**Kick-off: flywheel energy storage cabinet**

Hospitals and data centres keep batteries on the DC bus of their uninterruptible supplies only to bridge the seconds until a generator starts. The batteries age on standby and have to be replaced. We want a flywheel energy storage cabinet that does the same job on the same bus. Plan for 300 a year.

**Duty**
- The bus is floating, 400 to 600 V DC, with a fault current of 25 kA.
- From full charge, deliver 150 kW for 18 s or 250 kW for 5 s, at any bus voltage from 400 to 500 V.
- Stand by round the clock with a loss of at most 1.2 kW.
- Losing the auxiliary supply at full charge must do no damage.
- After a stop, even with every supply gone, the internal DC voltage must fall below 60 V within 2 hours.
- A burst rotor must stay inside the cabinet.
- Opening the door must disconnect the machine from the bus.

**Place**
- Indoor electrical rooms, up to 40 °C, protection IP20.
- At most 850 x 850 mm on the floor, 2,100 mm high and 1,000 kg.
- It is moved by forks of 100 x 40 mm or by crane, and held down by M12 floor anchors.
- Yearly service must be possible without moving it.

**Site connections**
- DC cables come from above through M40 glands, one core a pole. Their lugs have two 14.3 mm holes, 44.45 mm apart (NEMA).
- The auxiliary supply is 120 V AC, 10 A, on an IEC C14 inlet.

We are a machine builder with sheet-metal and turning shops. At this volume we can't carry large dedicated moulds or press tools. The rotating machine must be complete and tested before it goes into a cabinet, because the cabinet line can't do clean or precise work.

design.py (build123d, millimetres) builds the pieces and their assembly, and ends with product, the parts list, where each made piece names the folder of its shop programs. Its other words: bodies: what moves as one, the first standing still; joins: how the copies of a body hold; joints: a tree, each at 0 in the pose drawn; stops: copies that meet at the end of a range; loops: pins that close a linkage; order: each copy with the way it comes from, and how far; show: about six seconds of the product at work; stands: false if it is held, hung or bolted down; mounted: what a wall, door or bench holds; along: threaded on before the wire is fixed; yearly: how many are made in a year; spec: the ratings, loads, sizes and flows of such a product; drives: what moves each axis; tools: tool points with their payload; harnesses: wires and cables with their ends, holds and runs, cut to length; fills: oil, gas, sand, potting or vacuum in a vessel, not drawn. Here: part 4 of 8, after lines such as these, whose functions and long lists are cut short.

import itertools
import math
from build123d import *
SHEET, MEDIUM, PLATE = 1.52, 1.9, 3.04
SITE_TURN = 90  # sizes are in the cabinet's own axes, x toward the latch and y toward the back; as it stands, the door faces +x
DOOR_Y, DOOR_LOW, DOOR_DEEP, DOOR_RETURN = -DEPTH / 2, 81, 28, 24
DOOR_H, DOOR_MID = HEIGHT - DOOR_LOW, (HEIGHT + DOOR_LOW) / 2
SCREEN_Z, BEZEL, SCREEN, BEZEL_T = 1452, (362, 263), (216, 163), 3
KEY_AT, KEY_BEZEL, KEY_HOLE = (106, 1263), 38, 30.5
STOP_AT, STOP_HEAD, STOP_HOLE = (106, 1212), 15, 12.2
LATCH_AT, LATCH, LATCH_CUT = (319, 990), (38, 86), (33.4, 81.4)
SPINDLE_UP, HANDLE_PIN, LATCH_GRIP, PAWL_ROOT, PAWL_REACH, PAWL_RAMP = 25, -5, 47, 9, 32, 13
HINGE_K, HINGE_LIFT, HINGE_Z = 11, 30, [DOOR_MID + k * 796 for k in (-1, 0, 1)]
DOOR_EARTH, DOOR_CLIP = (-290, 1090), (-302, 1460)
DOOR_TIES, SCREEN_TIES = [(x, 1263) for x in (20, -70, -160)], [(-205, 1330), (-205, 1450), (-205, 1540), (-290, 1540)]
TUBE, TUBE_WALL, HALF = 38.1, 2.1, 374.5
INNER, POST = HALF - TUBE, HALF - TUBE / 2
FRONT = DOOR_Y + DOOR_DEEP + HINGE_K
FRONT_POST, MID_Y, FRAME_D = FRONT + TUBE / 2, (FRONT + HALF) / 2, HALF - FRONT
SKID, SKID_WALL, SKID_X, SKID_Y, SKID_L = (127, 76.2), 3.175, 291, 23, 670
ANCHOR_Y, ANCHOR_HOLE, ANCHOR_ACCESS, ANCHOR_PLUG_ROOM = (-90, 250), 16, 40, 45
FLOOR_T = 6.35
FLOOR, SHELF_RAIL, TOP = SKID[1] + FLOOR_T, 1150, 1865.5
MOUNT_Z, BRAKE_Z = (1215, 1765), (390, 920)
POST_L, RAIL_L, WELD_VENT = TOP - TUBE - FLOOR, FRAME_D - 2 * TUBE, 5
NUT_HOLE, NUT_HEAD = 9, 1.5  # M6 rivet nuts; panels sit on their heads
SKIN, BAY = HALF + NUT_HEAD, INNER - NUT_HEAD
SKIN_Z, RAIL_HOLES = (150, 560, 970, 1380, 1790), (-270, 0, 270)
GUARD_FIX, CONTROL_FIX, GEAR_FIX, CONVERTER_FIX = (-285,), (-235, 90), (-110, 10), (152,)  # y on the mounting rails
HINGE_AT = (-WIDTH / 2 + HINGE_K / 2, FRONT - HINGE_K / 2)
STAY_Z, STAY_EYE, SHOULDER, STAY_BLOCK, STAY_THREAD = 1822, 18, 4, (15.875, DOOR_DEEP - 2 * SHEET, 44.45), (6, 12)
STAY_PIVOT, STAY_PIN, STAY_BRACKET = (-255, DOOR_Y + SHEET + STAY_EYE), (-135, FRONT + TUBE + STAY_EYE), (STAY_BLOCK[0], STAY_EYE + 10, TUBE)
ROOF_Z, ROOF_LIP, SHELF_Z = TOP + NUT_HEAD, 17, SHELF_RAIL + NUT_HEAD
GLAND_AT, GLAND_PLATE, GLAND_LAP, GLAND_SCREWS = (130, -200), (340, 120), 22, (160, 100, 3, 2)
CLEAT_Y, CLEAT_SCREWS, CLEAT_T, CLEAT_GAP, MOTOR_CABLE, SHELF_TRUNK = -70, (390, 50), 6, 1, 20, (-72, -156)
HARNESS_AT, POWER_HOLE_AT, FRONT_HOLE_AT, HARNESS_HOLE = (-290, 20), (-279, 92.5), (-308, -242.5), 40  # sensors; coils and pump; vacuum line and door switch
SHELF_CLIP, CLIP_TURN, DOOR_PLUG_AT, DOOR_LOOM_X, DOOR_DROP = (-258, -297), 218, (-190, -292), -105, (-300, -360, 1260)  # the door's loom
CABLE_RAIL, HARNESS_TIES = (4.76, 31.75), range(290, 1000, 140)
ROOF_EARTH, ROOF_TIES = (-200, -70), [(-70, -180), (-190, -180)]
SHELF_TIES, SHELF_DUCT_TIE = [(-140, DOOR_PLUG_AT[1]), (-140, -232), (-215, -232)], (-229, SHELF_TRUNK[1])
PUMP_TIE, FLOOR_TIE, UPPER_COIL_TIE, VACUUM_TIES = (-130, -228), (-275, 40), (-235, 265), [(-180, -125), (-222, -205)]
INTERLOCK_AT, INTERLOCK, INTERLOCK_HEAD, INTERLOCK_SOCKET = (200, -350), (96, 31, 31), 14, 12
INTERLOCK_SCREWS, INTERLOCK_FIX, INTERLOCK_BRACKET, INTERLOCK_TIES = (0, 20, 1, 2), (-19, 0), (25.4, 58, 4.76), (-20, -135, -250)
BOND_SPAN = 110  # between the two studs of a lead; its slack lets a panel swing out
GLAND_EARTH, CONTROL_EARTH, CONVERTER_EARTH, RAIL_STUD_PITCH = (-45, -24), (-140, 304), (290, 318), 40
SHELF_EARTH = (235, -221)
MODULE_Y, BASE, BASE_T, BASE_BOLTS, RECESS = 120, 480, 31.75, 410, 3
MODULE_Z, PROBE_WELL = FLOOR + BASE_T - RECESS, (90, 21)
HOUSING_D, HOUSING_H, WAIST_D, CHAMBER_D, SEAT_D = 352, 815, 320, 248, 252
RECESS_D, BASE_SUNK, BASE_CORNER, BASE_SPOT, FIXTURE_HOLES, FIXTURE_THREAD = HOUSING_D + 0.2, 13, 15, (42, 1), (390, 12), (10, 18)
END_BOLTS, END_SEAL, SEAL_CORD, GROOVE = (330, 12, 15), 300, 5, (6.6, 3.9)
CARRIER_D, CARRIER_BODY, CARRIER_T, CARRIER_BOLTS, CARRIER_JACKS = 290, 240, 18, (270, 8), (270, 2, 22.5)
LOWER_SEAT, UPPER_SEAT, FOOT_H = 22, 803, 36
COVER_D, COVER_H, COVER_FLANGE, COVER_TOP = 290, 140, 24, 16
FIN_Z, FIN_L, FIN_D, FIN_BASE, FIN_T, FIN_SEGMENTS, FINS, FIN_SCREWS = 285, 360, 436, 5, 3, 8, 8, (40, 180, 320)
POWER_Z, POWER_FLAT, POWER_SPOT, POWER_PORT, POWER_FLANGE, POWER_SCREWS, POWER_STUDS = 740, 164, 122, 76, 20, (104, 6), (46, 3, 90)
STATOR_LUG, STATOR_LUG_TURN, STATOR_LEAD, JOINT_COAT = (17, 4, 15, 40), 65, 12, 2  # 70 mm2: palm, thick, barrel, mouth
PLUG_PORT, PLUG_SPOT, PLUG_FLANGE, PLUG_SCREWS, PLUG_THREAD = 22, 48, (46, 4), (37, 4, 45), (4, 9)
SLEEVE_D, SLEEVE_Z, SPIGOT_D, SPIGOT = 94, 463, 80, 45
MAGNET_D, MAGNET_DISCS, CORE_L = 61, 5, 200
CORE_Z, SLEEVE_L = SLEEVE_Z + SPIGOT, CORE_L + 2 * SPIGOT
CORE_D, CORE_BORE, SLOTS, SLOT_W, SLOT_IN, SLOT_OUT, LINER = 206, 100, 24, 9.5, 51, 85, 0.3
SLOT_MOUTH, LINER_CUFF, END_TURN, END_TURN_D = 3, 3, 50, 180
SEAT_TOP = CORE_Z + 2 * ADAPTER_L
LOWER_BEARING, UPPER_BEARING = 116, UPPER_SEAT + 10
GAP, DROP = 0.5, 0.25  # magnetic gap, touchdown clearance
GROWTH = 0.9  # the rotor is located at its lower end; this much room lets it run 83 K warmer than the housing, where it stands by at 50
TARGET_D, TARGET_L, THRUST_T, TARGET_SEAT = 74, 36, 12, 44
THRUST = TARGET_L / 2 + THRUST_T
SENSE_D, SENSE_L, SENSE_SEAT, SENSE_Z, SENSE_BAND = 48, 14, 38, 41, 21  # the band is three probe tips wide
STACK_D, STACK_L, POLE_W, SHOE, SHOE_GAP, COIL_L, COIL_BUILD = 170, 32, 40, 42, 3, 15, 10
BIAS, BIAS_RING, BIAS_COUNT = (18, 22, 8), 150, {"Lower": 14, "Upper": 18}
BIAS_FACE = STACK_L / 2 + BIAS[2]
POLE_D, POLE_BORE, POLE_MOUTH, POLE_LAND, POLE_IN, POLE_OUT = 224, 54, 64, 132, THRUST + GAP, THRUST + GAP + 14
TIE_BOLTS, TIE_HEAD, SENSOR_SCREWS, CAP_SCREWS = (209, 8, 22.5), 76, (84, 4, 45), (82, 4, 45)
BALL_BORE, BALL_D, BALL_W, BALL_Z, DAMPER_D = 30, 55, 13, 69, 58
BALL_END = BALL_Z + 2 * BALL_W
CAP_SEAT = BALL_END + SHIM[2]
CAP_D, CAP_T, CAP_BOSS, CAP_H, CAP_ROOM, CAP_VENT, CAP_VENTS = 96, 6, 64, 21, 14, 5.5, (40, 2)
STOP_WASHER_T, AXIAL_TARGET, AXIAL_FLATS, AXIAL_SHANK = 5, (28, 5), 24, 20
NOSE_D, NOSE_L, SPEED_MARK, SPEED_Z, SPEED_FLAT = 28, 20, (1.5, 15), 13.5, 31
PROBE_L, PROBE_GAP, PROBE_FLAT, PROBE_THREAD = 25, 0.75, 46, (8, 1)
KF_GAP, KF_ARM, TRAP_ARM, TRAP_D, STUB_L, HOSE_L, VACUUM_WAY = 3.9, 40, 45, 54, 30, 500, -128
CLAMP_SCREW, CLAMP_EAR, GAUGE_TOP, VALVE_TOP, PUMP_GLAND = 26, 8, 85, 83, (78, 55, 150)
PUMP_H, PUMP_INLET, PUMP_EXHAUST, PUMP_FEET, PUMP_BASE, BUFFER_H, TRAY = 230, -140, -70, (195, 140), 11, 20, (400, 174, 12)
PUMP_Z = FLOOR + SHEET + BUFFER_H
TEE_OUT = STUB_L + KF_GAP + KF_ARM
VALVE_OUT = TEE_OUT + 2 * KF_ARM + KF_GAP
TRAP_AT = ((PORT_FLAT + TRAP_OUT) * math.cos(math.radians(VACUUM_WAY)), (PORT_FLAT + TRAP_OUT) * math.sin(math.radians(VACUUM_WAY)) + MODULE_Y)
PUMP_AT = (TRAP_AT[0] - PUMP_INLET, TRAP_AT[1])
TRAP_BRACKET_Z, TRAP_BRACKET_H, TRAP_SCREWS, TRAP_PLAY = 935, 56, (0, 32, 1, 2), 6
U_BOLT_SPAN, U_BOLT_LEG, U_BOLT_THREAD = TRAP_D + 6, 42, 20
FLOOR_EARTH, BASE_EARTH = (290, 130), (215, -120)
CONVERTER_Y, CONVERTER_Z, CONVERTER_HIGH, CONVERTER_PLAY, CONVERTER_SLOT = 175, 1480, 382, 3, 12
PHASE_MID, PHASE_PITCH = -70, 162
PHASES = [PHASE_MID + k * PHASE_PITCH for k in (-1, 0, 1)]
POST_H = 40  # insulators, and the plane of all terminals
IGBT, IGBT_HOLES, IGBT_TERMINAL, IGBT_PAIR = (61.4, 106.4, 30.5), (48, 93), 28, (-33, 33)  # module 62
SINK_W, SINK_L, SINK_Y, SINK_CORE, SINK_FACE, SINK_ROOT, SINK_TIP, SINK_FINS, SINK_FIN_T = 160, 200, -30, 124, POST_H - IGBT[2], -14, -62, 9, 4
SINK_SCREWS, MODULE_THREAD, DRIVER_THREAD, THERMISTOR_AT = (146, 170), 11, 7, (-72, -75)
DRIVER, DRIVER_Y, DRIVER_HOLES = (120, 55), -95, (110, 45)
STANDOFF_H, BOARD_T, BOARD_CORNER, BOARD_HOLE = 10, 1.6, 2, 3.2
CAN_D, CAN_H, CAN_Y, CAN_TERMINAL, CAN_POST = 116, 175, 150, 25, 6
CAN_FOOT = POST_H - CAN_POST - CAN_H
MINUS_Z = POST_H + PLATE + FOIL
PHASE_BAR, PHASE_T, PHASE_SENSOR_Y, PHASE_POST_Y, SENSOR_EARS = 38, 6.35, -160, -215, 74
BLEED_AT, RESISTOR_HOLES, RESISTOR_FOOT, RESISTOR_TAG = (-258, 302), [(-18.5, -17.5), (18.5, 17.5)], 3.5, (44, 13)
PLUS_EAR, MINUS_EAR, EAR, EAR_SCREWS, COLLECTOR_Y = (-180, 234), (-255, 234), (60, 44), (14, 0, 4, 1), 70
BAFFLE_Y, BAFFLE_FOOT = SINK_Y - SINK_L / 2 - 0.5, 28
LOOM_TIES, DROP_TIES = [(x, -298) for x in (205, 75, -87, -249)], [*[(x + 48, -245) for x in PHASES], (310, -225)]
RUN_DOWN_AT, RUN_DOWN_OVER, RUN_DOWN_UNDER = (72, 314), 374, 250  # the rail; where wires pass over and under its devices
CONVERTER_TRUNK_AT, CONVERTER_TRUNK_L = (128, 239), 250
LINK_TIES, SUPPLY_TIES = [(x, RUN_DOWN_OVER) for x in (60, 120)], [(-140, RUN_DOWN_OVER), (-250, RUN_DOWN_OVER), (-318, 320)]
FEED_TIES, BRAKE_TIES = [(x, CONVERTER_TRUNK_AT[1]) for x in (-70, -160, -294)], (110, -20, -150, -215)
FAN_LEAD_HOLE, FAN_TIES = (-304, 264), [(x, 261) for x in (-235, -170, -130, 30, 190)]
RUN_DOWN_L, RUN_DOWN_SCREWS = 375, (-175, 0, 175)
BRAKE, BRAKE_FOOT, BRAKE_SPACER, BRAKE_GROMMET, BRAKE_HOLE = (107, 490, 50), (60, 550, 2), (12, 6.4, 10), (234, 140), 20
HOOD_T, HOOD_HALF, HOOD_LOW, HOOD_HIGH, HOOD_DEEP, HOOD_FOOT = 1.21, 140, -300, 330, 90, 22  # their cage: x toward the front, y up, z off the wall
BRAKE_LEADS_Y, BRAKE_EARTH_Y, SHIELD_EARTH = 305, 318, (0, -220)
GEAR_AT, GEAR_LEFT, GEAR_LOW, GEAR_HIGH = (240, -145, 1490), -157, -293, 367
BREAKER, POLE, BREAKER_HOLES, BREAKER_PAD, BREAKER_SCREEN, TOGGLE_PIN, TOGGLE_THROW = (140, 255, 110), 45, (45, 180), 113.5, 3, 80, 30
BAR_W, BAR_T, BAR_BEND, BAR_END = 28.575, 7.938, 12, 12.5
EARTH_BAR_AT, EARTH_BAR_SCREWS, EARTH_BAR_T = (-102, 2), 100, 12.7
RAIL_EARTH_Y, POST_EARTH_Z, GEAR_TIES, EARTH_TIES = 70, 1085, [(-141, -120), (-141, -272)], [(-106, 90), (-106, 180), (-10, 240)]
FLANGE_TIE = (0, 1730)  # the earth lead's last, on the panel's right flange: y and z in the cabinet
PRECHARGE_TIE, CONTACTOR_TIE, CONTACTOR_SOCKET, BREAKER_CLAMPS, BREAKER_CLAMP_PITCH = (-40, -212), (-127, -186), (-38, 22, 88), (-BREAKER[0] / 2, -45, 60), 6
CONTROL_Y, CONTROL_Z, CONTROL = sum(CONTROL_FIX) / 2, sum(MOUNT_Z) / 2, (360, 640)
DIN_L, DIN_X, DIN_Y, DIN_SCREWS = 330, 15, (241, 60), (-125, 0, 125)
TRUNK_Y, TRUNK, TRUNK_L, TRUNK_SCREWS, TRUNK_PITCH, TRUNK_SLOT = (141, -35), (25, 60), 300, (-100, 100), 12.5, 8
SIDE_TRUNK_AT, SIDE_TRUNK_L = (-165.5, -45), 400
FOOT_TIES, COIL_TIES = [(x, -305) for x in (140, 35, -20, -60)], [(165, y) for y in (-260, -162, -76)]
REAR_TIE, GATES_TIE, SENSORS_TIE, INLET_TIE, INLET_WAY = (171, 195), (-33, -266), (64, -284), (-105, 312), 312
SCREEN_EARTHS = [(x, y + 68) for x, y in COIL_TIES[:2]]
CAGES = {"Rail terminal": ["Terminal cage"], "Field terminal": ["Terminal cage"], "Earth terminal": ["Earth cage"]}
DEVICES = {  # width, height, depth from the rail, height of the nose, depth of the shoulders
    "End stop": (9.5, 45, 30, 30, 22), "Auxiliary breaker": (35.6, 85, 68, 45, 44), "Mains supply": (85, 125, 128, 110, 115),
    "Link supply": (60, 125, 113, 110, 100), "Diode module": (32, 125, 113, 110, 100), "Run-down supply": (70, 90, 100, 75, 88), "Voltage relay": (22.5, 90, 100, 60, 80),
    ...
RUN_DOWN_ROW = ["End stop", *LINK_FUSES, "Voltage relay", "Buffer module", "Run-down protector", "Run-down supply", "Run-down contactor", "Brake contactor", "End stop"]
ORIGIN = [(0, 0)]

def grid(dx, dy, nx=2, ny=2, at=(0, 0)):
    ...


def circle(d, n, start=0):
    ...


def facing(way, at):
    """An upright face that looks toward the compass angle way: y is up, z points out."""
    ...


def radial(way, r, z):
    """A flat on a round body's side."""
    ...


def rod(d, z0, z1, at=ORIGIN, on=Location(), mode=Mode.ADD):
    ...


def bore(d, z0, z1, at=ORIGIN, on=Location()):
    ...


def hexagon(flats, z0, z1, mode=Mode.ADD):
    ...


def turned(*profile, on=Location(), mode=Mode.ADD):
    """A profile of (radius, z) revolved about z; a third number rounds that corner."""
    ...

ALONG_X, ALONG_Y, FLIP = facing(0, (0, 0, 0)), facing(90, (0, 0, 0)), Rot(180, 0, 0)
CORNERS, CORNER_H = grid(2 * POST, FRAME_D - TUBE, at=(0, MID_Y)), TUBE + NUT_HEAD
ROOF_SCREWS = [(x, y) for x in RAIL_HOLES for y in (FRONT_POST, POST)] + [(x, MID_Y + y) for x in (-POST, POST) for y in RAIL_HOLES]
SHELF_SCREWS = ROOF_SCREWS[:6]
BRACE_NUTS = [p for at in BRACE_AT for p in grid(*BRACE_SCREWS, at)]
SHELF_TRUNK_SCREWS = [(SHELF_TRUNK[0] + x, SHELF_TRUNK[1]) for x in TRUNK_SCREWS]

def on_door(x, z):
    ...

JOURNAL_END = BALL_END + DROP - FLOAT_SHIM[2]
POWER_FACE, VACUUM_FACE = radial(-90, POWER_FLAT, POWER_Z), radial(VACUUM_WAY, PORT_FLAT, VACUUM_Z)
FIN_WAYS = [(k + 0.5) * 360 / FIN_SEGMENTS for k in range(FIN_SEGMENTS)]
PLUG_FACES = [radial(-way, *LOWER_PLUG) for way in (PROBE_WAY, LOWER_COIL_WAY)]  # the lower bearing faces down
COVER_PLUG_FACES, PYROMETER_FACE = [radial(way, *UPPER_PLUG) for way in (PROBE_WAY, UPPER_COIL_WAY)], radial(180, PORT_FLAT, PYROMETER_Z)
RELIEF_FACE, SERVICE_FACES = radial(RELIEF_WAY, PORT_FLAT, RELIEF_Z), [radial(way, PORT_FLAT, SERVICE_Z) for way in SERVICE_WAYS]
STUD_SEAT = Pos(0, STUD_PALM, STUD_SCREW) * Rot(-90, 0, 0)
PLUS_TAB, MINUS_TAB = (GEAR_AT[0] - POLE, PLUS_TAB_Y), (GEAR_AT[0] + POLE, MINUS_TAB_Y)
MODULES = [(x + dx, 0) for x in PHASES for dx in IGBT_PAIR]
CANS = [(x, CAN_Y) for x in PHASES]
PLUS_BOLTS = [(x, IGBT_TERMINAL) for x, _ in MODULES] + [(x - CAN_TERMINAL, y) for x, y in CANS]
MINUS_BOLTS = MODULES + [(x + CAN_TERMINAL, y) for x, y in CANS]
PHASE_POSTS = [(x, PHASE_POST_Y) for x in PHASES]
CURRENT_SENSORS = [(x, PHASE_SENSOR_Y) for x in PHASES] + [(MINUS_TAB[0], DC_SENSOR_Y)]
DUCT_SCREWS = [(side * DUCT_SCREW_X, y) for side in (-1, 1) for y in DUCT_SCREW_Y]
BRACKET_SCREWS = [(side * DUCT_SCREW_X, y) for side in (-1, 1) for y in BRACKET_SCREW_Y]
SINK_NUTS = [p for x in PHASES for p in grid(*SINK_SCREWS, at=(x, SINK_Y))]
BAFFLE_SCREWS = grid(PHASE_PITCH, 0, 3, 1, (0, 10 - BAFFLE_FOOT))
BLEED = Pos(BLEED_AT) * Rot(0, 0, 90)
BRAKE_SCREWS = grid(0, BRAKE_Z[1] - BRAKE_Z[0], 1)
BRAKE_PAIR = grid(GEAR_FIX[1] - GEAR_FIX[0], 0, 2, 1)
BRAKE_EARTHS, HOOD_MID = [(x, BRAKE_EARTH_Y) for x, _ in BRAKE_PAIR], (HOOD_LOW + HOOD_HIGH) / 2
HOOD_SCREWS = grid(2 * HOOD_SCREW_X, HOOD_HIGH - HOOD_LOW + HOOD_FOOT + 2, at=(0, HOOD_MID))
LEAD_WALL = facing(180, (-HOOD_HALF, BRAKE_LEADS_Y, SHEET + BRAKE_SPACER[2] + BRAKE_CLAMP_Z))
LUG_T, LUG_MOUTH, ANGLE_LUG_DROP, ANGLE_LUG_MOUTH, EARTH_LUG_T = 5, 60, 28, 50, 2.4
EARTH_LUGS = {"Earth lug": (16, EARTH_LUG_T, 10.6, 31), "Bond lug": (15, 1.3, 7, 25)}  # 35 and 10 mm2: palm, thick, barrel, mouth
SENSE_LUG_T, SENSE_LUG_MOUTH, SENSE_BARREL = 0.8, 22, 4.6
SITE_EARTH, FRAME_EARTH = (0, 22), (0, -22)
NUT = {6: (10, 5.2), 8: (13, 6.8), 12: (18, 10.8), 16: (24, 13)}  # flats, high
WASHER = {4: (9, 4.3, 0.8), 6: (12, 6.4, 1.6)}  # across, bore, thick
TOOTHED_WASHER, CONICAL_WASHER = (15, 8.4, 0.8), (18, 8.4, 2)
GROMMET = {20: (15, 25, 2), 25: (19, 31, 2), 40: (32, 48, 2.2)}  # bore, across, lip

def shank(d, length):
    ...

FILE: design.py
def make_weld_stud(d, length, flange):
    with BuildPart() as stud:
        turned((0, 0), (flange / 2, 0), (flange / 2, 1), (d / 2, 1), (d / 2, length - 0.5), (d / 2 - 0.5, length), (0, length))
    return stud.part


def make_standoff():
    with BuildPart() as standoff:
        hexagon(5.5, 0, STANDOFF_H)
        shank(3, 6)
        bore(3, STANDOFF_H - 6, STANDOFF_H)
    return standoff.part


def make_grommet(hole, t, blind):
    inside, across, lip = GROMMET[round(hole)]
    a, r, b = inside / 2, hole / 2, across / 2
    with BuildPart() as grommet:
        turned((a, -lip), (b, -lip), (b, 0), (r, 0), (r, t), (b, t), (b, t + lip), (a, t + lip))
        if blind:
            rod(hole, t + lip - 0.8, t + lip)
    return grommet.part


def make_anchor_plug():  # its bead catches under the floor plate, within the skid's wall, and leaves the fork pocket clear
    inside, across, lip = GROMMET[ANCHOR_ACCESS]
    a, r, b = inside / 2, ANCHOR_ACCESS / 2, across / 2
    with BuildPart() as plug:
        turned((a, -lip), (r, -lip), (r + 1.5, 0), (r, 0), (r, FLOOR_T), (b, FLOOR_T), (b, FLOOR_T + lip), (0, FLOOR_T + lip), (0, FLOOR_T), (a, FLOOR_T))
    return plug.part


# ---------------------------------------------------------------- places and order of assembly

PLACES, JOINS = {}, []
WORLD, SITE = Location(), Rot(0, 0, SITE_TURN)
DOOR = facing(-90, (0, DOOR_Y, DOOR_MID))
SCREEN_ON, KEY_ON, STOP_ON = (DOOR * Pos(on_door(*at)) for at in ((0, SCREEN_Z), KEY_AT, STOP_AT))
LATCH_ON = DOOR * Pos(on_door(*LATCH_AT)) * Pos(0, SPINDLE_UP)
HINGES = [Pos(*HINGE_AT, z) for z in HINGE_Z]
MODULE = Pos(0, MODULE_Y, MODULE_Z)
UPPER, LOWER = MODULE * Pos(0, 0, UPPER_BEARING), MODULE * Pos(0, 0, LOWER_BEARING) * FLIP
AXIAL_PROBE = LOWER * Pos(0, 0, BALL_END + DROP + STOP_WASHER_T + AXIAL_TARGET[1] + PROBE_GAP)
SPEED_PROBE = UPPER * radial(180, NOSE_D / 2 + PROBE_GAP, CAP_SEAT + SPEED_Z)
STATOR, LID, POWER, VACUUM = MODULE * Pos(0, 0, CORE_Z), MODULE * Pos(0, 0, HOUSING_H), MODULE * POWER_FACE, MODULE * VACUUM_FACE
PUMP, SHELF, ROOF, GLAND = Pos(*PUMP_AT, PUMP_Z), Pos(0, 0, SHELF_Z), Pos(0, 0, ROOF_Z), Pos(*GLAND_AT, ROOF_Z - MEDIUM)
CONVERTER, GEAR = facing(-90, (0, CONVERTER_Y, CONVERTER_Z)), facing(-90, GEAR_AT)
TOGGLE = GEAR * Pos(0, 0, BREAKER_SCREEN + TOGGLE_PIN)
CONTROLS = facing(0, (PLATE - BAY, CONTROL_Y, CONTROL_Z))
SHELF_DUCT, TRAP_BRACKET = SHELF * Pos(*SHELF_TRUNK, MEDIUM), Pos(-BAY, FRONT_POST, TRAP_BRACKET_Z)
INTERLOCK_ON = Pos(*INTERLOCK_AT, SHELF_RAIL - TUBE - INTERLOCK_BRACKET[2]) * FLIP
BRAKE_WALL = facing(180, (BAY, sum(GEAR_FIX) / 2, sum(BRAKE_Z) / 2))
X, Y, Z = Vector(1, 0, 0), Vector(0, 1, 0), Vector(0, 0, 1)


def point(on, *at):
    return [round(v, 3) + 0.0 for v in (on * Pos(*at)).position]


def heading(on, way):
    return [round(v, 6) + 0.0 for v in ((on * Pos(way)).position - on.position).normalized()]


def on_site(vector):
    """A point or a way in the cabinet's own axes, as the cabinet stands."""
    return [round(v, 6) + 0.0 for v in (SITE * Pos(*vector)).position]


def spots(on, z=0, at=ORIGIN, turn=WORLD):
    return [on * Pos(x, y, z) * turn for x, y in at]


def last(name, count=1):
    return [f"{name}-{k + 1}" for k in range(len(PLACES[name]))][-count:]


def fit(name, places, way=Z, travel=60, path=None, in_place=None, **joins):
    """Books copies of a piece with their joins. They come in from way, taken in the piece's own axes."""
    steps = {}
    for place in places if isinstance(places, list) else [places]:
        PLACES.setdefault(name, []).append(place)
        JOINS.extend([*last(name), other, kind] for kind, others in joins.items() for other in others)
        how = {"from": heading(SITE * place, way), "travel": travel}
        if path:
            how = {"path": [[round(v * move.length, 4) for v in heading(SITE * place, move)] for move in path]}
        if in_place:
            how = {"in_place": in_place}
        steps.setdefault(str(how), {"put": [], **how})["put"] += last(name)
    return list(steps.values())


def together(steps):
    return [{**steps[0], "put": [copy for step in steps for copy in step["put"]]}]


def unit(names, places, way=Z, travel=60, **joins):
    """The parts of a bought unit go in together; the joins are those of the first."""
    steps = []
    for place in places if isinstance(places, list) else [places]:
        steps += together([fit(name, place, way, travel, **({} if k else joins))[0] for k, name in enumerate(names)])
    return steps


def screws(name, places):
    return fit(name, places, travel=int(name.split("x")[-1]) + 5)


def clinch_nuts(host, places, name="Clinch nut"):
    return fit(name, places, travel=20, press=last(host))


def group(name, steps, way=Z, travel=60, path=None):
    how = {"path": [on_site(move) for move in path]} if path else {"from": on_site(way), "travel": travel}
    return [{"group": name, "steps": steps}, {"put": ["@" + name], **how}]


def copies_in(steps):
    return [copy for step in steps for copy in step.get("put") or copies_in(step["steps"]) if copy[0] != "@"]


def on_walls(out, ways=(0, 90, 180)):
    """Screw places of the sides and the back."""
    posts = {0: [(out, FRONT_POST), (out, POST)], 90: [(-POST, out), (POST, out)], 180: [(-out, FRONT_POST), (-out, POST)]}
    return [facing(way, (x, y, z)) for way in ways for x, y in posts[way] for z in SKIN_Z]


def on_rails(out, fixings, sides=(-1, 1), heights=MOUNT_Z):
    """Screw places on the mounting rails, looking into the bay."""
    return [facing(90 + 90 * side, (side * out, y, z)) for side in sides for y in fixings for z in heights]


EARTH_STUDS = {
    "floor": Pos(*FLOOR_EARTH, FLOOR) * Rot(0, 0, 180),
    "module": MODULE * Pos(*BASE_EARTH, RECESS) * Rot(0, 0, -45),
    "rail": facing(180, (INNER, RAIL_EARTH_Y, TOP - TUBE / 2)) * Rot(0, 0, 180),
    "post": facing(0, (-INNER, FRONT_POST, POST_EARTH_Z)) * Rot(0, 0, 180),
    "door": DOOR * Pos(*on_door(*DOOR_EARTH), -SHEET) * FLIP,
    "left rail": facing(0, (-INNER, ROOF_EARTH[1], TOP - TUBE / 2)) * Rot(0, 0, -90),
    "roof": ROOF * Pos(ROOF_EARTH) * FLIP * Rot(0, 0, 180),
    "for gland": facing(90, (GLAND_AT[0] + GLAND_EARTH[0] - BOND_SPAN, FRONT + TUBE, TOP - TUBE / 2)) * Rot(0, 0, 90),
    "for shelf": facing(90, (SHELF_EARTH[0] - BOND_SPAN, FRONT + TUBE, SHELF_RAIL - TUBE / 2)) * Rot(0, 0, 90),
    "for controls": facing(0, (-INNER, ROOF_EARTH[1] - RAIL_STUD_PITCH, TOP - TUBE / 2)) * Rot(0, 0, 90),
    "for converter": facing(180, (INNER, RAIL_EARTH_Y + RAIL_STUD_PITCH, TOP - TUBE / 2)) * Rot(0, 0, 180),
    "for shield": Pos(POST, sum(GEAR_FIX) / 2 + BOND_SPAN, BRAKE_Z[0] + TUBE / 2) * Rot(0, 0, 180),
    "for right": facing(90, (POST, FRONT + TUBE, POST_EARTH_Z)) * Rot(0, 0, 180),
    "for left": facing(90, (-POST, FRONT + TUBE, POST_EARTH_Z)) * Rot(0, 0, 180),
    "for back": facing(180, (INNER, POST, POST_EARTH_Z)) * Rot(0, 0, 180),
    "right": facing(180, (SKIN, FRONT + TUBE + BOND_SPAN, POST_EARTH_Z)) * Rot(0, 0, 180),
    "left": facing(0, (-SKIN, FRONT + TUBE + BOND_SPAN, POST_EARTH_Z)) * Rot(0, 0, 180),
    "back": facing(-90, (INNER - BOND_SPAN, SKIN, POST_EARTH_Z)) * Rot(0, 0, 180)}
EARTH_BOLTS = {  # galvanised plates take a screw from behind, locked by a nut of its own: face, thickness
    "gland": (GLAND * Pos(GLAND_EARTH) * FLIP, MEDIUM),
    "shelf": (SHELF * Pos(SHELF_EARTH) * FLIP, MEDIUM),
    "shield": (BRAKE_WALL * Pos(SHIELD_EARTH) * FLIP * Rot(0, 0, 90), SHEET),
    "controls": (CONTROLS * Pos(CONTROL_EARTH) * Rot(0, 0, -30), PLATE),
    "converter": (CONVERTER * Pos(CONVERTER_EARTH) * Rot(0, 0, 180), PLATE)}
EARTH_SEATS = {**{stud: place * Pos(0, 0, 1) for stud, place in EARTH_STUDS.items()},
               **{stud: place * Pos(0, 0, TOOTHED_WASHER[2] + NUT[8][1]) for stud, (place, _) in EARTH_BOLTS.items()}}
EARTH_LUG_OF = {stud: "Earth lug" if stud in ("floor", "module", "rail", "converter", "for converter") else "Bond lug" for stud in EARTH_SEATS}


def earth_stud(stud, host):
    return fit("Earth stud", EARTH_STUDS[stud], weld=[host])


def locked_nut(seat):
    return fit("Toothed washer", seat, travel=25) + fit("Nut M8", spots(seat, TOOTHED_WASHER[2]), travel=25)


def earth_bond(*studs):  # a lead's second lug goes on as its panel is offered up
    steps = []
    for stud in studs:
        name, seat = EARTH_LUG_OF[stud], EARTH_SEATS[stud]
        steps += fit(name, seat, travel=20) + locked_nut(seat * Pos(0, 0, EARTH_LUGS[name][1]))
    return steps


def earth_bolt(stud):
    face, t = EARTH_BOLTS[stud]
    return screws("Button screw M8x25", spots(face, -t, turn=FLIP)) + locked_nut(face) + earth_bond(stud)


UPRIGHT = Rot(0, 0, -90)
TIES = {  # piece, places
    "door": ("Tie base", spots(DOOR, -SHEET, [on_door(*at) for at in DOOR_TIES], FLIP)),
    "screen": ("Tie base", spots(DOOR, -SHEET, [on_door(*at) for at in SCREEN_TIES], UPRIGHT * FLIP)),
    "interlock": ("Tie base", spots(WORLD, SHELF_RAIL - TUBE, [(x, FRONT_POST) for x in INTERLOCK_TIES], FLIP)),
    "baseplate": ("Tie base", spots(MODULE, RECESS, [PUMP_TIE])),
    "floor": ("Tie base", spots(WORLD, FLOOR, [FLOOR_TIE], UPRIGHT)),
    "roof": ("Tie base", spots(ROOF, 0, ROOF_TIES, FLIP)),
    "shelf": ("Shelf tie mount", spots(SHELF, MEDIUM, SHELF_TIES)),
    "shelf duct": ("Shelf tie mount", spots(SHELF, MEDIUM, [SHELF_DUCT_TIE])),
    "vacuum": ("Shelf tie post", [SHELF * Pos(at) * Rot(0, 0, turn) * FLIP for at, turn in zip(VACUUM_TIES, (60, 45))]),
    "upper coils": ("Shelf tie post", spots(SHELF, 0, [UPPER_COIL_TIE], Rot(0, 0, 60) * FLIP)),
    "loom": ("Tie mount", spots(CONVERTER, 0, LOOM_TIES)),
    "drop": ("Tie mount", spots(CONVERTER, 0, DROP_TIES, UPRIGHT)),
    "link": ("Tie mount", spots(CONVERTER, 0, LINK_TIES)),
    "supply": ("Tie mount", spots(CONVERTER, 0, SUPPLY_TIES[:2]) + spots(CONVERTER, 0, SUPPLY_TIES[2:], UPRIGHT)),
    "feed": ("Tie mount", spots(CONVERTER, 0, FEED_TIES)),
    "fans": ("Tie mount", spots(CONVERTER, -PLATE, FAN_TIES, FLIP)),
    "brake": ("Tie mount", spots(CONVERTER, 0, [(BRAKE_GROMMET[0], y) for y in BRAKE_TIES], UPRIGHT)),
    "gear": ("Tie mount", spots(GEAR, 0, GEAR_TIES, UPRIGHT)),
    "earth": ("Tie mount", spots(GEAR, -PLATE, EARTH_TIES[:2], UPRIGHT * FLIP) + spots(GEAR, -PLATE, EARTH_TIES[2:], FLIP)),
    "flange": ("Tie base", [facing(180, (BAY - PLATE, *FLANGE_TIE))]),
    "precharge": ("Tie mount", spots(GEAR, 0, [PRECHARGE_TIE])),
    "contactor": ("Tie post", spots(GEAR, 0, [CONTACTOR_TIE])),
    "foot": ("Tie mount", spots(CONTROLS, 0, FOOT_TIES)),
    "rear": ("Tie mount", spots(CONTROLS, 0, [REAR_TIE], UPRIGHT)),
    "coils": ("Tie post", spots(CONTROLS, 0, COIL_TIES, UPRIGHT)),
    "gates": ("Tie post", spots(CONTROLS, 0, [GATES_TIE], UPRIGHT)),
    "sensors": ("Tie post", spots(CONTROLS, 0, [SENSORS_TIE], Rot(0, 0, 135))),
    "inlet": ("Tie post", spots(CONTROLS, 0, [INLET_TIE]))}
DUCTS = {"shelf": ("Wire trunk", SHELF_DUCT), "converter": ("Short trunk", CONVERTER * Pos(CONVERTER_TRUNK_AT)), "side": ("Long trunk", CONTROLS * Pos(SIDE_TRUNK_AT) * Rot(0, 0, 90)),
         "upper": ("Wire trunk", CONTROLS * Pos(0, TRUNK_Y[0])), "lower": ("Wire trunk", CONTROLS * Pos(0, TRUNK_Y[1]))}
COVERS = {"Wire trunk": ("Trunk cover", TRUNK_L), "Short trunk": ("Short trunk cover", CONVERTER_TRUNK_L), "Long trunk": ("Long trunk cover", SIDE_TRUNK_L)}
SCREEN_LUGS = spots(CONTROLS, 0, SCREEN_EARTHS, Rot(0, 0, 180))


def tie_mounts(host, *runs):
    return [step for piece, places in map(TIES.get, runs) for step in fit(piece, places, travel=20, **{"Tie base": {"glue": [host]}, "Tie post": {}}.get(piece, {"snap": [host]}))]


def build_frame():
    steps = fit("Floor plate", Pos(0, 0, SKID[1]))
    floor = last("Floor plate")
    steps += fit("Skid", spots(WORLD, SKID[1] / 2, grid(2 * SKID_X, 0, 2, 1, (0, SKID_Y))), -Z, weld=floor)
    steps += fit("Weld nut", spots(WORLD, SKID[1], grid(BASE_BOLTS, BASE_BOLTS, at=(0, MODULE_Y)), FLIP), weld=floor)
    steps += fit("Hinge post", Pos(-POST, FRONT_POST, FLOOR), weld=floor)
    steps += fit("Latch post", Pos(POST, FRONT_POST, FLOOR), weld=floor)
    steps += fit("Rear post", [Pos(-POST, POST, FLOOR) * Rot(0, 0, 90), Pos(POST, POST, FLOOR)], weld=floor)
    steps += fit("Hinge frame leaf", HINGES, -Y, weld=["Hinge post-1"])
    front, rear, levels = ["Hinge post-1", "Latch post-1"], last("Rear post", 2), (SHELF_RAIL - TUBE / 2, TOP - TUBE / 2)
    steps += fit("Sill", Pos(0, FRONT_POST, FLOOR + TUBE / 2), -Y, weld=front + floor)
    blocks = {}
    for at, tube in zip(CORNERS, itertools.chain(*zip(front, rear))):
        steps += fit("Corner block", Pos(*at, TOP - TUBE), weld=[tube])
        blocks[tube], = last("Corner block")

    def rails(name, x, y, way, posts):
        """The shelf's rail meets two posts, the top one their corner blocks."""
        return [step for z, ends in zip(levels, (posts, [blocks[tube] for tube in posts])) for step in fit(name, Pos(x, y, z), way, weld=ends)]

    steps += rails("Cross rail", 0, POST, Y, rear) + rails("Cross rail", 0, FRONT_POST, -Y, front)
    steps += fit("Stay bracket", Pos(STAY_PIN[0], STAY_PIN[1] - STAY_EYE, STAY_Z), Y, weld=last("Cross rail"))
    steps += fit("Switch bracket", INTERLOCK_ON * Pos(INTERLOCK_FIX), weld=["Cross rail-3"])
    for side, *posts in zip((-1, 1), front, rear):
        steps += rails("Side rail", side * POST, MID_Y, X * side, posts)
        steps += fit("Mounting rail", [Pos(side * POST, MID_Y, z) * Rot(0, -90 * side, 0) for z in MOUNT_Z], -Z, weld=posts)
    steps += fit("Mounting rail", [Pos(POST, MID_Y, z) * Rot(0, -90, 0) for z in BRAKE_Z], -Z, weld=[front[1], rear[1]])
    steps += fit("Cable rail", [Pos(CABLE_RAIL[0] / 2 - INNER, y, FLOOR) for _, y in (HARNESS_AT, POWER_HOLE_AT)], X, weld=floor + ["Side rail-1"])
    studs = {"Floor plate-1": ["floor"], "Hinge post-1": ["post", "for left"], "Latch post-1": ["for right"], "Rear post-2": ["for back"], "Cross rail-3": ["for shelf"],
             "Cross rail-4": ["for gland"], "Side rail-2": ["left rail", "for controls"], "Side rail-4": ["rail", "for converter"], "Mounting rail-5": ["for shield"]}
    steps += [step for host, own in studs.items() for stud in own for step in earth_stud(stud, host)]  # the last welds: the frame is coated here
    tubes = {copy: place * Pos(0, 0, POST_L / 2 * ("post" in name))
             for name in ("Hinge post", "Latch post", "Rear post", "Cross rail", "Side rail", "Mounting rail") for copy, place in zip(last(name, len(PLACES[name])), PLACES[name])}
    inside = on_rails(INNER, GUARD_FIX + CONVERTER_FIX) + on_rails(INNER, CONTROL_FIX, [-1]) + on_rails(INNER, GEAR_FIX, [1], MOUNT_Z + BRAKE_Z)
    across = spots(WORLD, SHELF_RAIL, SHELF_SCREWS) + spots(WORLD, TOP, SHELF_SCREWS)
    trap = spots(TRAP_BRACKET * ALONG_X, -NUT_HEAD, grid(*TRAP_SCREWS))
    for kind, nuts in (("post", on_walls(HALF) + trap), ("Mounting", inside), ("Cross", across), ("Side", spots(WORLD, TOP, ROOF_SCREWS[len(SHELF_SCREWS):]))):
        hosts = [copy for copy in tubes if kind in copy]
        for host in hosts:
            own = [nut for nut in nuts if host == min(hosts, key=lambda copy: (tubes[copy].position - nut.position).length)]
            steps += fit("Rivet nut", own, travel=20, crimp=[host])
    return steps


def build_rotor():
    steps = fit("Hub", MODULE)
    steps += fit("Rotor sleeve", spots(MODULE, SLEEVE_Z), press=["Hub-1"])
    for k in range(MAGNET_DISCS):
        steps += fit("Motor magnet", spots(STATOR, k * CORE_L / MAGNET_DISCS), travel=290, press=["Rotor sleeve-1"])
    steps += fit("Stub shaft", UPPER, press=["Rotor sleeve-1"])
    for end, shaft in ((LOWER, ["Hub-1"]), (UPPER * Pos(0, 0, -GROWTH), ["Stub shaft-1"])):
        for name, z in (("Thrust ring", -THRUST), ("Bearing target", 0), ("Thrust ring", TARGET_L / 2), ("Sensor target", SENSE_Z)):
            steps += fit(name, spots(end, z), travel=130, press=shaft)
    return steps


def bias_ring(end, z, count):
    return fit("Bias magnet", [end * Rot(0, 0, k * 360 / count) * Pos(BIAS_RING / 2, 0, z) for k in range(count)], Z * math.copysign(1, z), 30, glue=last("Pole stack"))

def build_bearing(name, end):
    """A carrier with its magnetic bearing, probes and touchdown pair; the lower one also carries the rotor's weight."""
    inward, lifts = heading(end, -Z), end is LOWER
    steps = fit(f"{name} carrier", end)
    probes = fit("Sensor ring", spots(end, POLE_OUT))
    probes += fit("Position probe", [end * radial(way, SENSE_D / 2 + PROBE_GAP, POLE_OUT + SENSE_L / 2) for way in range(0, 360, 90)], travel=30)
    probes += fit("Probe nut", [end * radial(way, PROBE_FLAT, POLE_OUT + SENSE_L / 2) for way in range(0, 360, 90)], travel=15)
    pole = fit("Outer pole", end) + group(f"{name} probes", probes, heading(end, Z), 30)
    pole += screws("Vented screw M4x20", spots(end, POLE_OUT + SENSE_L, circle(*SENSOR_SCREWS)))
    stack = fit("Pole stack", end)
    stack += fit("Radial coil", [end * radial(way, SHOE, 0) for way in range(0, 360, 90)], in_place="wound", glue=last("Pole stack"))
    stack += bias_ring(end, STACK_L / 2, BIAS_COUNT[name])
    JOINS.extend([magnet, *last("Outer pole"), "glue"] for magnet in last("Bias magnet", BIAS_COUNT[name]))
    if lifts:
        stack += bias_ring(end, -BIAS_FACE, BIAS_COUNT[name])
    pole += group(f"{name} stack", stack, inward)
    steps += group(f"{name} poles", pole, inward, 80)
    if lifts:
        coil = fit("Coil former", end, glue=last("Pole stack")) + fit("Axial coil", end, in_place="wound", glue=["Coil former-1"])
        steps += group("axial coil", coil, inward, 70) + fit("Back iron", end, -Z, 70)
    else:
        steps += fit("Clamp ring", end, -Z, 70) + screws("Vented screw M6x60", spots(end, TIE_HEAD, circle(*TIE_BOLTS)))
    steps += fit("Bearing shim", spots(end, BALL_Z)) + fit("Damper ring", spots(end, BALL_Z), press=last(f"{name} carrier"))
    rings = ["Touchdown outer ring", "Touchdown inner ring"]  # face to face
    steps += unit(rings, spots(end, BALL_Z), press=last("Damper ring")) + unit(rings, spots(end, BALL_END, turn=FLIP), -Z, press=last("Damper ring"))
    return steps + fit("Bearing shim", spots(end, CAP_SEAT))


def close_bearing(cap, end, probe, seat):
    """The cap of a touchdown pair, and the probe that it holds."""
    steps = fit(cap, spots(end, CAP_SEAT)) + screws("Vented screw M5x16", spots(end, CAP_SEAT + CAP_T, circle(*CAP_SCREWS)))
    return steps + fit("Position probe", probe, travel=30) + fit("Probe nut", seat, travel=20)


def build_stator():
    steps = fit("Stator core", STATOR)
    steps += fit("Slot liner", [STATOR * Rot(0, 0, k * 360 / SLOTS) for k in range(SLOTS)], travel=230, glue=["Stator core-1"])
    steps += fit("Stator winding", STATOR, in_place="wound", glue=last("Slot liner", SLOTS))
    steps += fit("Slot wedge", PLACES["Slot liner"], travel=230, glue=["Stator core-1"])
    steps += fit("Stator thermometer", spots(STATOR, CORE_L + 4 + END_TURN, [(-70, 0)]), glue=["Stator winding-1"])
    steps += fit("Adapter sleeve", STATOR, -Z, 170, press=["Stator core-1", "Housing-1"])
    return steps + fit("Adapter ring", spots(MODULE, SEAT_TOP), Z, 170, press=["Stator core-1", "Housing-1"])


def connect_stator():
    """The two lower joints first. No stud lies over another, and 12 of room under the lowest lets a finger work the putty round it."""
    steps, t, (top, left, right) = [], STATOR_LUG[1], PLACES["Power stud"]
    for stud, side in ((left, "Left"), (right, "Right"), (top, "Right")):
        seat = stud * STUD_SEAT * Rot(0, 0, STATOR_LUG_TURN if side == "Left" else -STATOR_LUG_TURN)
        steps += fit("Stator lug", seat, path=[Z * 8, Y * 12, Z * 130]) + fit("Conical washer", spots(seat, t), travel=120)
        steps += screws("Vented screw M8x16", spots(seat, t + CONICAL_WASHER[2]))
        steps += fit(f"{side} joint coat", stud, in_place="poured")
    return steps


def build_module():
    steps = fit("Housing", MODULE) + group("stator", build_stator(), Z, 400)
    bushing = fit("Power stud", spots(POWER, 0, circle(*POWER_STUDS))) + fit("Power bushing", POWER, -Z, 80, overmould=last("Power stud", 3))
    bushing += fit("Bushing seal", spots(POWER, 1.15), -Z)
    steps += group("feedthrough", bushing, -Y, 80) + screws("Washer bolt M6x30", spots(POWER, POWER_FLANGE, circle(*POWER_SCREWS))) + connect_stator()
    core = ROTOR + group("lower bearing", build_bearing("Lower", LOWER), -Z, 140)
    core += fit("Half pole", [LOWER * FLIP * Rot(0, 0, turn) for turn in (0, 180)], X, 130)
    core += screws("Vented screw M6x110", spots(LOWER, TIE_HEAD, circle(*TIE_BOLTS)))
    core += fit("Float shim", spots(LOWER, JOURNAL_END))
    core += fit("Stop washer", spots(LOWER, BALL_END + DROP)) + fit("Axial target", spots(LOWER, BALL_END + DROP + STOP_WASHER_T), glue=["Hub-1"])  # thread locker
    core += close_bearing("Bearing cap", LOWER, AXIAL_PROBE, spots(LOWER, CAP_SEAT + CAP_H))
    steps += group("rotor", core, -Z, 980)
    steps += screws("Vented screw M8x25", spots(MODULE, LOWER_SEAT - CARRIER_T / 2, circle(*CARRIER_BOLTS), FLIP))
    steps += group("upper bearing", build_bearing("Upper", UPPER), Z, 140)
    steps += screws("Vented screw M8x25", spots(MODULE, UPPER_SEAT + CARRIER_T / 2, circle(*CARRIER_BOLTS)))
    steps += close_bearing("Sensor cap", UPPER, SPEED_PROBE, UPPER * radial(180, SPEED_FLAT, CAP_SEAT + SPEED_Z))
    base = fit("Baseplate", MODULE) + earth_stud("module", "Baseplate-1") + fit("Housing seal", spots(MODULE, -GROOVE[1] / 2))
    steps += group("base", base, -Z) + screws("Cap screw M12x35", spots(MODULE, RECESS - BASE_T + BASE_SUNK, circle(*END_BOLTS), FLIP))
    steps += fit("Housing seal", spots(LID, -GROOVE[1] / 2)) + fit("Cover", LID, travel=140)
    steps += screws("Cap screw M10x40", spots(LID, COVER_FLANGE, circle(*END_BOLTS)))
    for name, low, high in zip(("Signal connector", "Coil connector"), PLUG_FACES, COVER_PLUG_FACES):
        for face in (MODULE * low, LID * high):
            steps += fit(name, face) + screws("Cap screw M4x12", spots(face, PLUG_FLANGE[1], circle(*PLUG_SCREWS)))
    steps += fit("Vacuum stub", VACUUM) + fit("Hub pyrometer", MODULE * PYROMETER_FACE)
    steps += fit("Relief valve", MODULE * RELIEF_FACE) + fit("Service port", [MODULE * face for face in SERVICE_FACES])
    for way in FIN_WAYS:
        steps += fit("Fin segment", spots(MODULE, FIN_Z, turn=Rot(0, 0, way)), X)
        steps += screws("Cap screw M5x12", [MODULE * radial(way, HOUSING_D / 2 + FIN_BASE, FIN_Z + z) for z in FIN_SCREWS])
    return steps


def flange_clamp(middle, *flanges):
    halves = [middle, middle * Rot(0, 0, 180)]
    return fit("Clamp half", halves, Y, 20, clamp=[name + "-1" for name in flanges]) + screws("Cap screw M5x16", [half * ALONG_Y * Pos(CLAMP_SCREW, 0, CLAMP_EAR) for half in halves])


def flange_joint(before, flange, name, arm=0):
    """The next KF fitting on a flange, with its ring and clamp; its own flange lies arm from its origin."""
    steps = fit("Centering ring", spots(flange, KF_GAP / 2), travel=10) + fit(name, spots(flange, KF_GAP + arm), travel=15)
    return steps + flange_clamp(flange * Pos(0, 0, KF_GAP / 2) * Rot(0, 0, 90 if arm else 0), before, name)


def build_vacuum():
    feet = grid(*PUMP_FEET)
    steps = fit("Drip tray", Pos(*PUMP_AT, FLOOR), path=[Z * 60, Y * -300])
    steps += unit(["Mount stud", "Mount rubber", "Mount socket"], spots(PUMP, -BUFFER_H, feet), glue=["Drip tray-1"])  # bedded in oil-proof sealant
    inlet, exhaust = spots(PUMP, PUMP_H, [(PUMP_INLET, 0), (PUMP_EXHAUST, 0)])
    branch = VACUUM * Pos(0, KF_ARM, TEE_OUT) * Rot(-90, 0, 0) * Rot(0, 0, 90)
    run = [VACUUM * Pos(0, 0, z) for z in (STUB_L, TEE_OUT + KF_ARM, VALVE_OUT + KF_ARM)]
    pump = fit("Vacuum pump", PUMP) + flange_joint("Vacuum pump", exhaust, "Mist filter")
    steps += group("pump set", pump, path=[Z * 30, Y * -300]) + screws("Washer bolt M6x16", spots(PUMP, PUMP_BASE, feet))
    steps += flange_joint("Vacuum stub", run[0], "Vacuum tee", KF_ARM) + flange_joint("Vacuum tee", branch, "Vacuum gauge")
    steps += flange_joint("Vacuum tee", run[1], "Vacuum valve", KF_ARM) + flange_joint("Vacuum valve", run[2], "Oil trap", TRAP_ARM)
    ends = [inlet * Pos(0, 0, KF_GAP / 2 + z) for z in (0, HOSE_L + KF_GAP)]
    steps += fit("Centering ring", ends[0], Z, 10) + fit("Centering ring", ends[1], -Z, 10)
    steps += fit("Vacuum hose", spots(inlet, KF_GAP), -Y)
    steps += flange_clamp(ends[0], "Vacuum pump", "Vacuum hose") + flange_clamp(ends[1], "Oil trap", "Vacuum hose")
    steps += fit("Trap bracket", TRAP_BRACKET, path=[X * 5, Y * -130]) + screws("Button screw M6x20", spots(TRAP_BRACKET * ALONG_X, PLATE, grid(*TRAP_SCREWS)))
    strap, legs, seat = facing(-90, (*TRAP_AT, TRAP_BRACKET_Z)), grid(U_BOLT_SPAN, 0, 2, 1), TRAP_D / 2 + PLATE
    return steps + fit("U-bolt", strap, -Z, 20) + fit("Plain washer M6", spots(strap, seat, legs), travel=20) + fit("Lock nut M6", spots(strap, seat + WASHER[6][2], legs), travel=20)


def wiring_ducts(*names):
    return [step for piece, on in map(DUCTS.get, names) for step in fit(piece, on, travel=140) + screws("Button screw M4x8", spots(on, 1.5, [(x, 0) for x in TRUNK_SCREWS]))]


def close_ducts():
    return [step for piece, (cover, _) in COVERS.items() for k, on in enumerate(PLACES[piece], 1) for step in fit(cover, on, travel=20, snap=[f"{piece}-{k}"])]


def build_shelf():
    steps = fit("Shelf", SHELF) + clinch_nuts("Shelf", spots(SHELF, 0, BRACE_NUTS, FLIP), "Clinch nut M6") + earth_bolt("shelf")
    steps += clinch_nuts("Shelf", spots(SHELF, 0, [*SHELF_TRUNK_SCREWS, SHELF_CLIP], FLIP)) + wiring_ducts("shelf") + cleat_half(0) + cleat_half(180)
    steps += fit("Brake lead grommet", spots(SHELF, 0, [BRAKE_GROMMET]), snap=["Shelf-1"]) + fit("Front grommet", spots(SHELF, 0, [FRONT_HOLE_AT]), snap=["Shelf-1"])
    steps += fit("Harness grommet", spots(SHELF, 0, [HARNESS_AT, POWER_HOLE_AT]), snap=["Shelf-1"])
    return steps + tie_mounts("Shelf-1", "shelf", "shelf duct")


def cleat_half(turn):
    on, holes = SHELF * Pos(PHASE_MID, CLEAT_Y) * Rot(0, 0, turn), grid(CLEAT_SCREWS[0], 0, 2, 1, (0, CLEAT_SCREWS[1] / 2))
    steps = fit("Cable cleat", spots(on, MEDIUM)) + screws("Button screw M4x16", spots(on, MEDIUM + CLEAT_T, holes))
    return steps + fit("Flange nut", spots(on, 0, holes, FLIP), travel=15)


def board_on_standoffs(name, on, holes):
    steps = fit("Standoff", spots(on, 0, holes), travel=10) + fit(name, spots(on, STANDOFF_H))
    return steps + screws("Cap screw M3x6", spots(on, STANDOFF_H + BOARD_T, holes))


def resistor(name, on):
    return unit([f"{name} resistor", f"{name} element"], on) + screws("Button screw M4x8", spots(on, RESISTOR_FOOT, RESISTOR_HOLES))


def rail_row(on, row, rail="DIN rail", holes=DIN_SCREWS, start=None):
    steps, x = fit(rail, on) + screws("Button screw M4x8", spots(on, 1, [(x, 0) for x in holes])), start or -sum(DEVICES[name][0] for name in row) / 2
    for name in row:
        steps += unit([name, *CAGES.get(name, ())], spots(on, 7.5, [(x + DEVICES[name][0] / 2, 0)]), travel=140, snap=last(rail))
        x += DEVICES[name][0]
    return steps


def sense_lugs(places):
    return fit("Sense lug M4", places, travel=20) + screws("Button screw M4x8", [place * Pos(0, 0, SENSE_LUG_T) for place in places])


def build_brake():
    on, way_in = BRAKE_WALL, [Z * 5, X * 500]
    shield = fit("Heat shield", on) + clinch_nuts("Heat shield", spots(on, 0, HOOD_SCREWS + BRAKE_EARTHS, FLIP))
    shield += fit("Shield grommet", on * LEAD_WALL, snap=last("Heat shield"))
    steps = group("heat shield", shield, path=[X * -5, Y * -500]) + earth_bolt("shield") + earth_bond("for shield")
    seats = [seat for one in spots(on, SHEET, BRAKE_PAIR) for seat in spots(one, 0, BRAKE_SCREWS)]
    steps += fit("Brake spacer", seats, travel=20) + fit("Brake resistor", spots(on, SHEET + BRAKE_SPACER[2], BRAKE_PAIR), path=way_in)
    steps += screws("Button screw M6x30", [seat * Pos(0, 0, BRAKE_SPACER[2] + BRAKE_FOOT[2]) for seat in seats])
    return steps + sense_lugs(spots(on, SHEET, BRAKE_EARTHS, Rot(0, 0, 180)))


def close_brake():
    return fit("Resistor cage", BRAKE_WALL, path=[Z * 5, X * 500]) + screws("Button screw M4x8", spots(BRAKE_WALL, SHEET + HOOD_T, HOOD_SCREWS))


def contactor_bolt(y):
    """A bolt of the main contactor, with the lug of a precharge wire under it."""
    lug_on = GEAR * Pos(POLE, y, POST_H + BAR_T) * Rot(0, 0, 90)
    return fit("Sense lug M10", lug_on) + screws("Washer bolt M10x20", spots(lug_on, SENSE_LUG_T))


def build_converter():
    on, phases = CONVERTER, [(x, 0) for x in PHASES]
    steps = fit("Converter panel", on) + clinch_nuts("Converter panel", spots(on, -PLATE, SINK_NUTS, FLIP), "Clinch nut M5") + earth_bolt("converter")
    steps += fit("Insulator", spots(on, 0, [*PHASE_POSTS, PLUS_TAB, MINUS_TAB]))
    steps += screws("Washer bolt M10x16", spots(on, -PLATE, [*PHASE_POSTS, PLUS_TAB, MINUS_TAB], FLIP))
    steps += fit("Heat sink", spots(on, 0, phases), travel=110)
    steps += screws("Cap screw M5x16", spots(on, SINK_FACE, SINK_NUTS))
    steps += fit("Sink thermistor", spots(on * Pos(THERMISTOR_AT), SINK_FACE, phases))
    duct, bracket = spots(on, -PLATE, [(PHASE_MID, 0), (PHASE_MID, CAN_Y)])
    baffle = duct * Pos(0, BAFFLE_Y, SINK_TIP)
    air = fit("Duct baffle", baffle) + clinch_nuts("Duct baffle", spots(baffle, SHEET, BAFFLE_SCREWS)) + fit("Air duct", duct, -Z, 80)
    steps += group("air duct", air + screws("Button screw M4x8", spots(baffle, -SHEET, BAFFLE_SCREWS, FLIP)), Y, 80) + fit("Capacitor bracket", bracket, -Z, 80)
    steps += screws("Button screw M4x8", spots(duct, -SHEET, DUCT_SCREWS, FLIP) + spots(bracket, -MEDIUM, BRACKET_SCREWS, FLIP))
    steps += unit(["IGBT plate", "IGBT case", "IGBT terminals"], spots(on, SINK_FACE, MODULES))
    steps += screws("Cap screw M6x12", spots(on, SINK_FACE + 3, [p for at in MODULES for p in grid(*IGBT_HOLES, at=at)]))
    for x in PHASES:
        steps += board_on_standoffs("Gate driver", on * Pos(x, DRIVER_Y, SINK_FACE), grid(*DRIVER_HOLES))
    steps += fit("Current sensor", spots(on, 0, CURRENT_SENSORS))
    steps += screws("Button screw M4x8", spots(on, 4, [p for at in CURRENT_SENSORS for p in grid(SENSOR_EARS, 0, 2, 1, at)]))
    steps += fit("Phase bar", spots(on, POST_H, phases), path=[Y * 90, Z * 60])
    steps += screws("Washer bolt M6x16", spots(on, POST_H + PHASE_T, [(x, -IGBT_TERMINAL) for x, _ in MODULES]))
    steps += fit("Angle lug", spots(on, POST_H + PHASE_T, PHASE_POSTS)) + screws("Washer bolt M10x25", spots(on, POST_H + PHASE_T + LUG_T, PHASE_POSTS))
    steps += unit(["Capacitor", "Capacitor terminals"], spots(on, CAN_FOOT, CANS), travel=220)
    steps += fit("Nut M12", spots(on, CAN_FOOT - MEDIUM, CANS, FLIP))
    plus = fit("Plus plate", spots(on, POST_H)) + fit("Collector tab", spots(on, POST_H, [(x, COLLECTOR_Y) for x in PHASES], FLIP), solder=last("Plus plate"))
    plus += clinch_nuts("Plus plate", spots(on, POST_H, grid(*EAR_SCREWS, PLUS_EAR), FLIP))
    steps += group("plus plate", plus, -Y) + fit("Link insulation", spots(on, POST_H + PLATE))
    steps += fit("Link spacer", spots(on, POST_H, MINUS_BOLTS)) + fit("Tab spacer", spots(on, POST_H, [MINUS_TAB]))
    steps += group("minus plate", fit("Minus plate", spots(on, MINUS_Z)) + clinch_nuts("Minus plate", spots(on, MINUS_Z, grid(*EAR_SCREWS, MINUS_EAR), FLIP)), -Y)
    steps += sense_lugs(spots(on, POST_H + PLATE, grid(*EAR_SCREWS, PLUS_EAR)) + spots(on, MINUS_Z + PLATE, grid(*EAR_SCREWS, MINUS_EAR)))
    steps += screws("Washer bolt M6x12", spots(on, POST_H + PLATE, PLUS_BOLTS)) + screws("Washer bolt M6x16", spots(on, MINUS_Z + PLATE, MINUS_BOLTS))
    steps += fit("Plus bar", spots(GEAR, POST_H, [(-POLE, 0)])) + screws("Washer bolt M10x25", spots(on, POST_H + PLATE + BAR_T, [PLUS_TAB]))
    steps += fit("Minus bar", spots(GEAR, POST_H, [(POLE, 0)]), path=[Y * -310, Z * 60])
    steps += screws("Washer bolt M10x30", spots(on, MINUS_Z + PLATE + BAR_T, [MINUS_TAB]))
    steps += tie_mounts("Converter panel-1", "loom", "drop", "link", "supply", "feed", "fans", "brake") + wiring_ducts("converter")
    steps += fit("Fan lead grommet", spots(on, -PLATE, [FAN_LEAD_HOLE]), snap=last("Converter panel"))
    return steps + resistor("Bleed", on * BLEED) + rail_row(on * Pos(RUN_DOWN_AT), RUN_DOWN_ROW, "Long DIN rail", RUN_DOWN_SCREWS)


EARTH_BAR = GEAR * Pos(*EARTH_BAR_AT, EARTH_BAR_T)
EARTH_BAR_LUG = EARTH_BAR * Pos(FRAME_EARTH) * Rot(0, 0, 90)
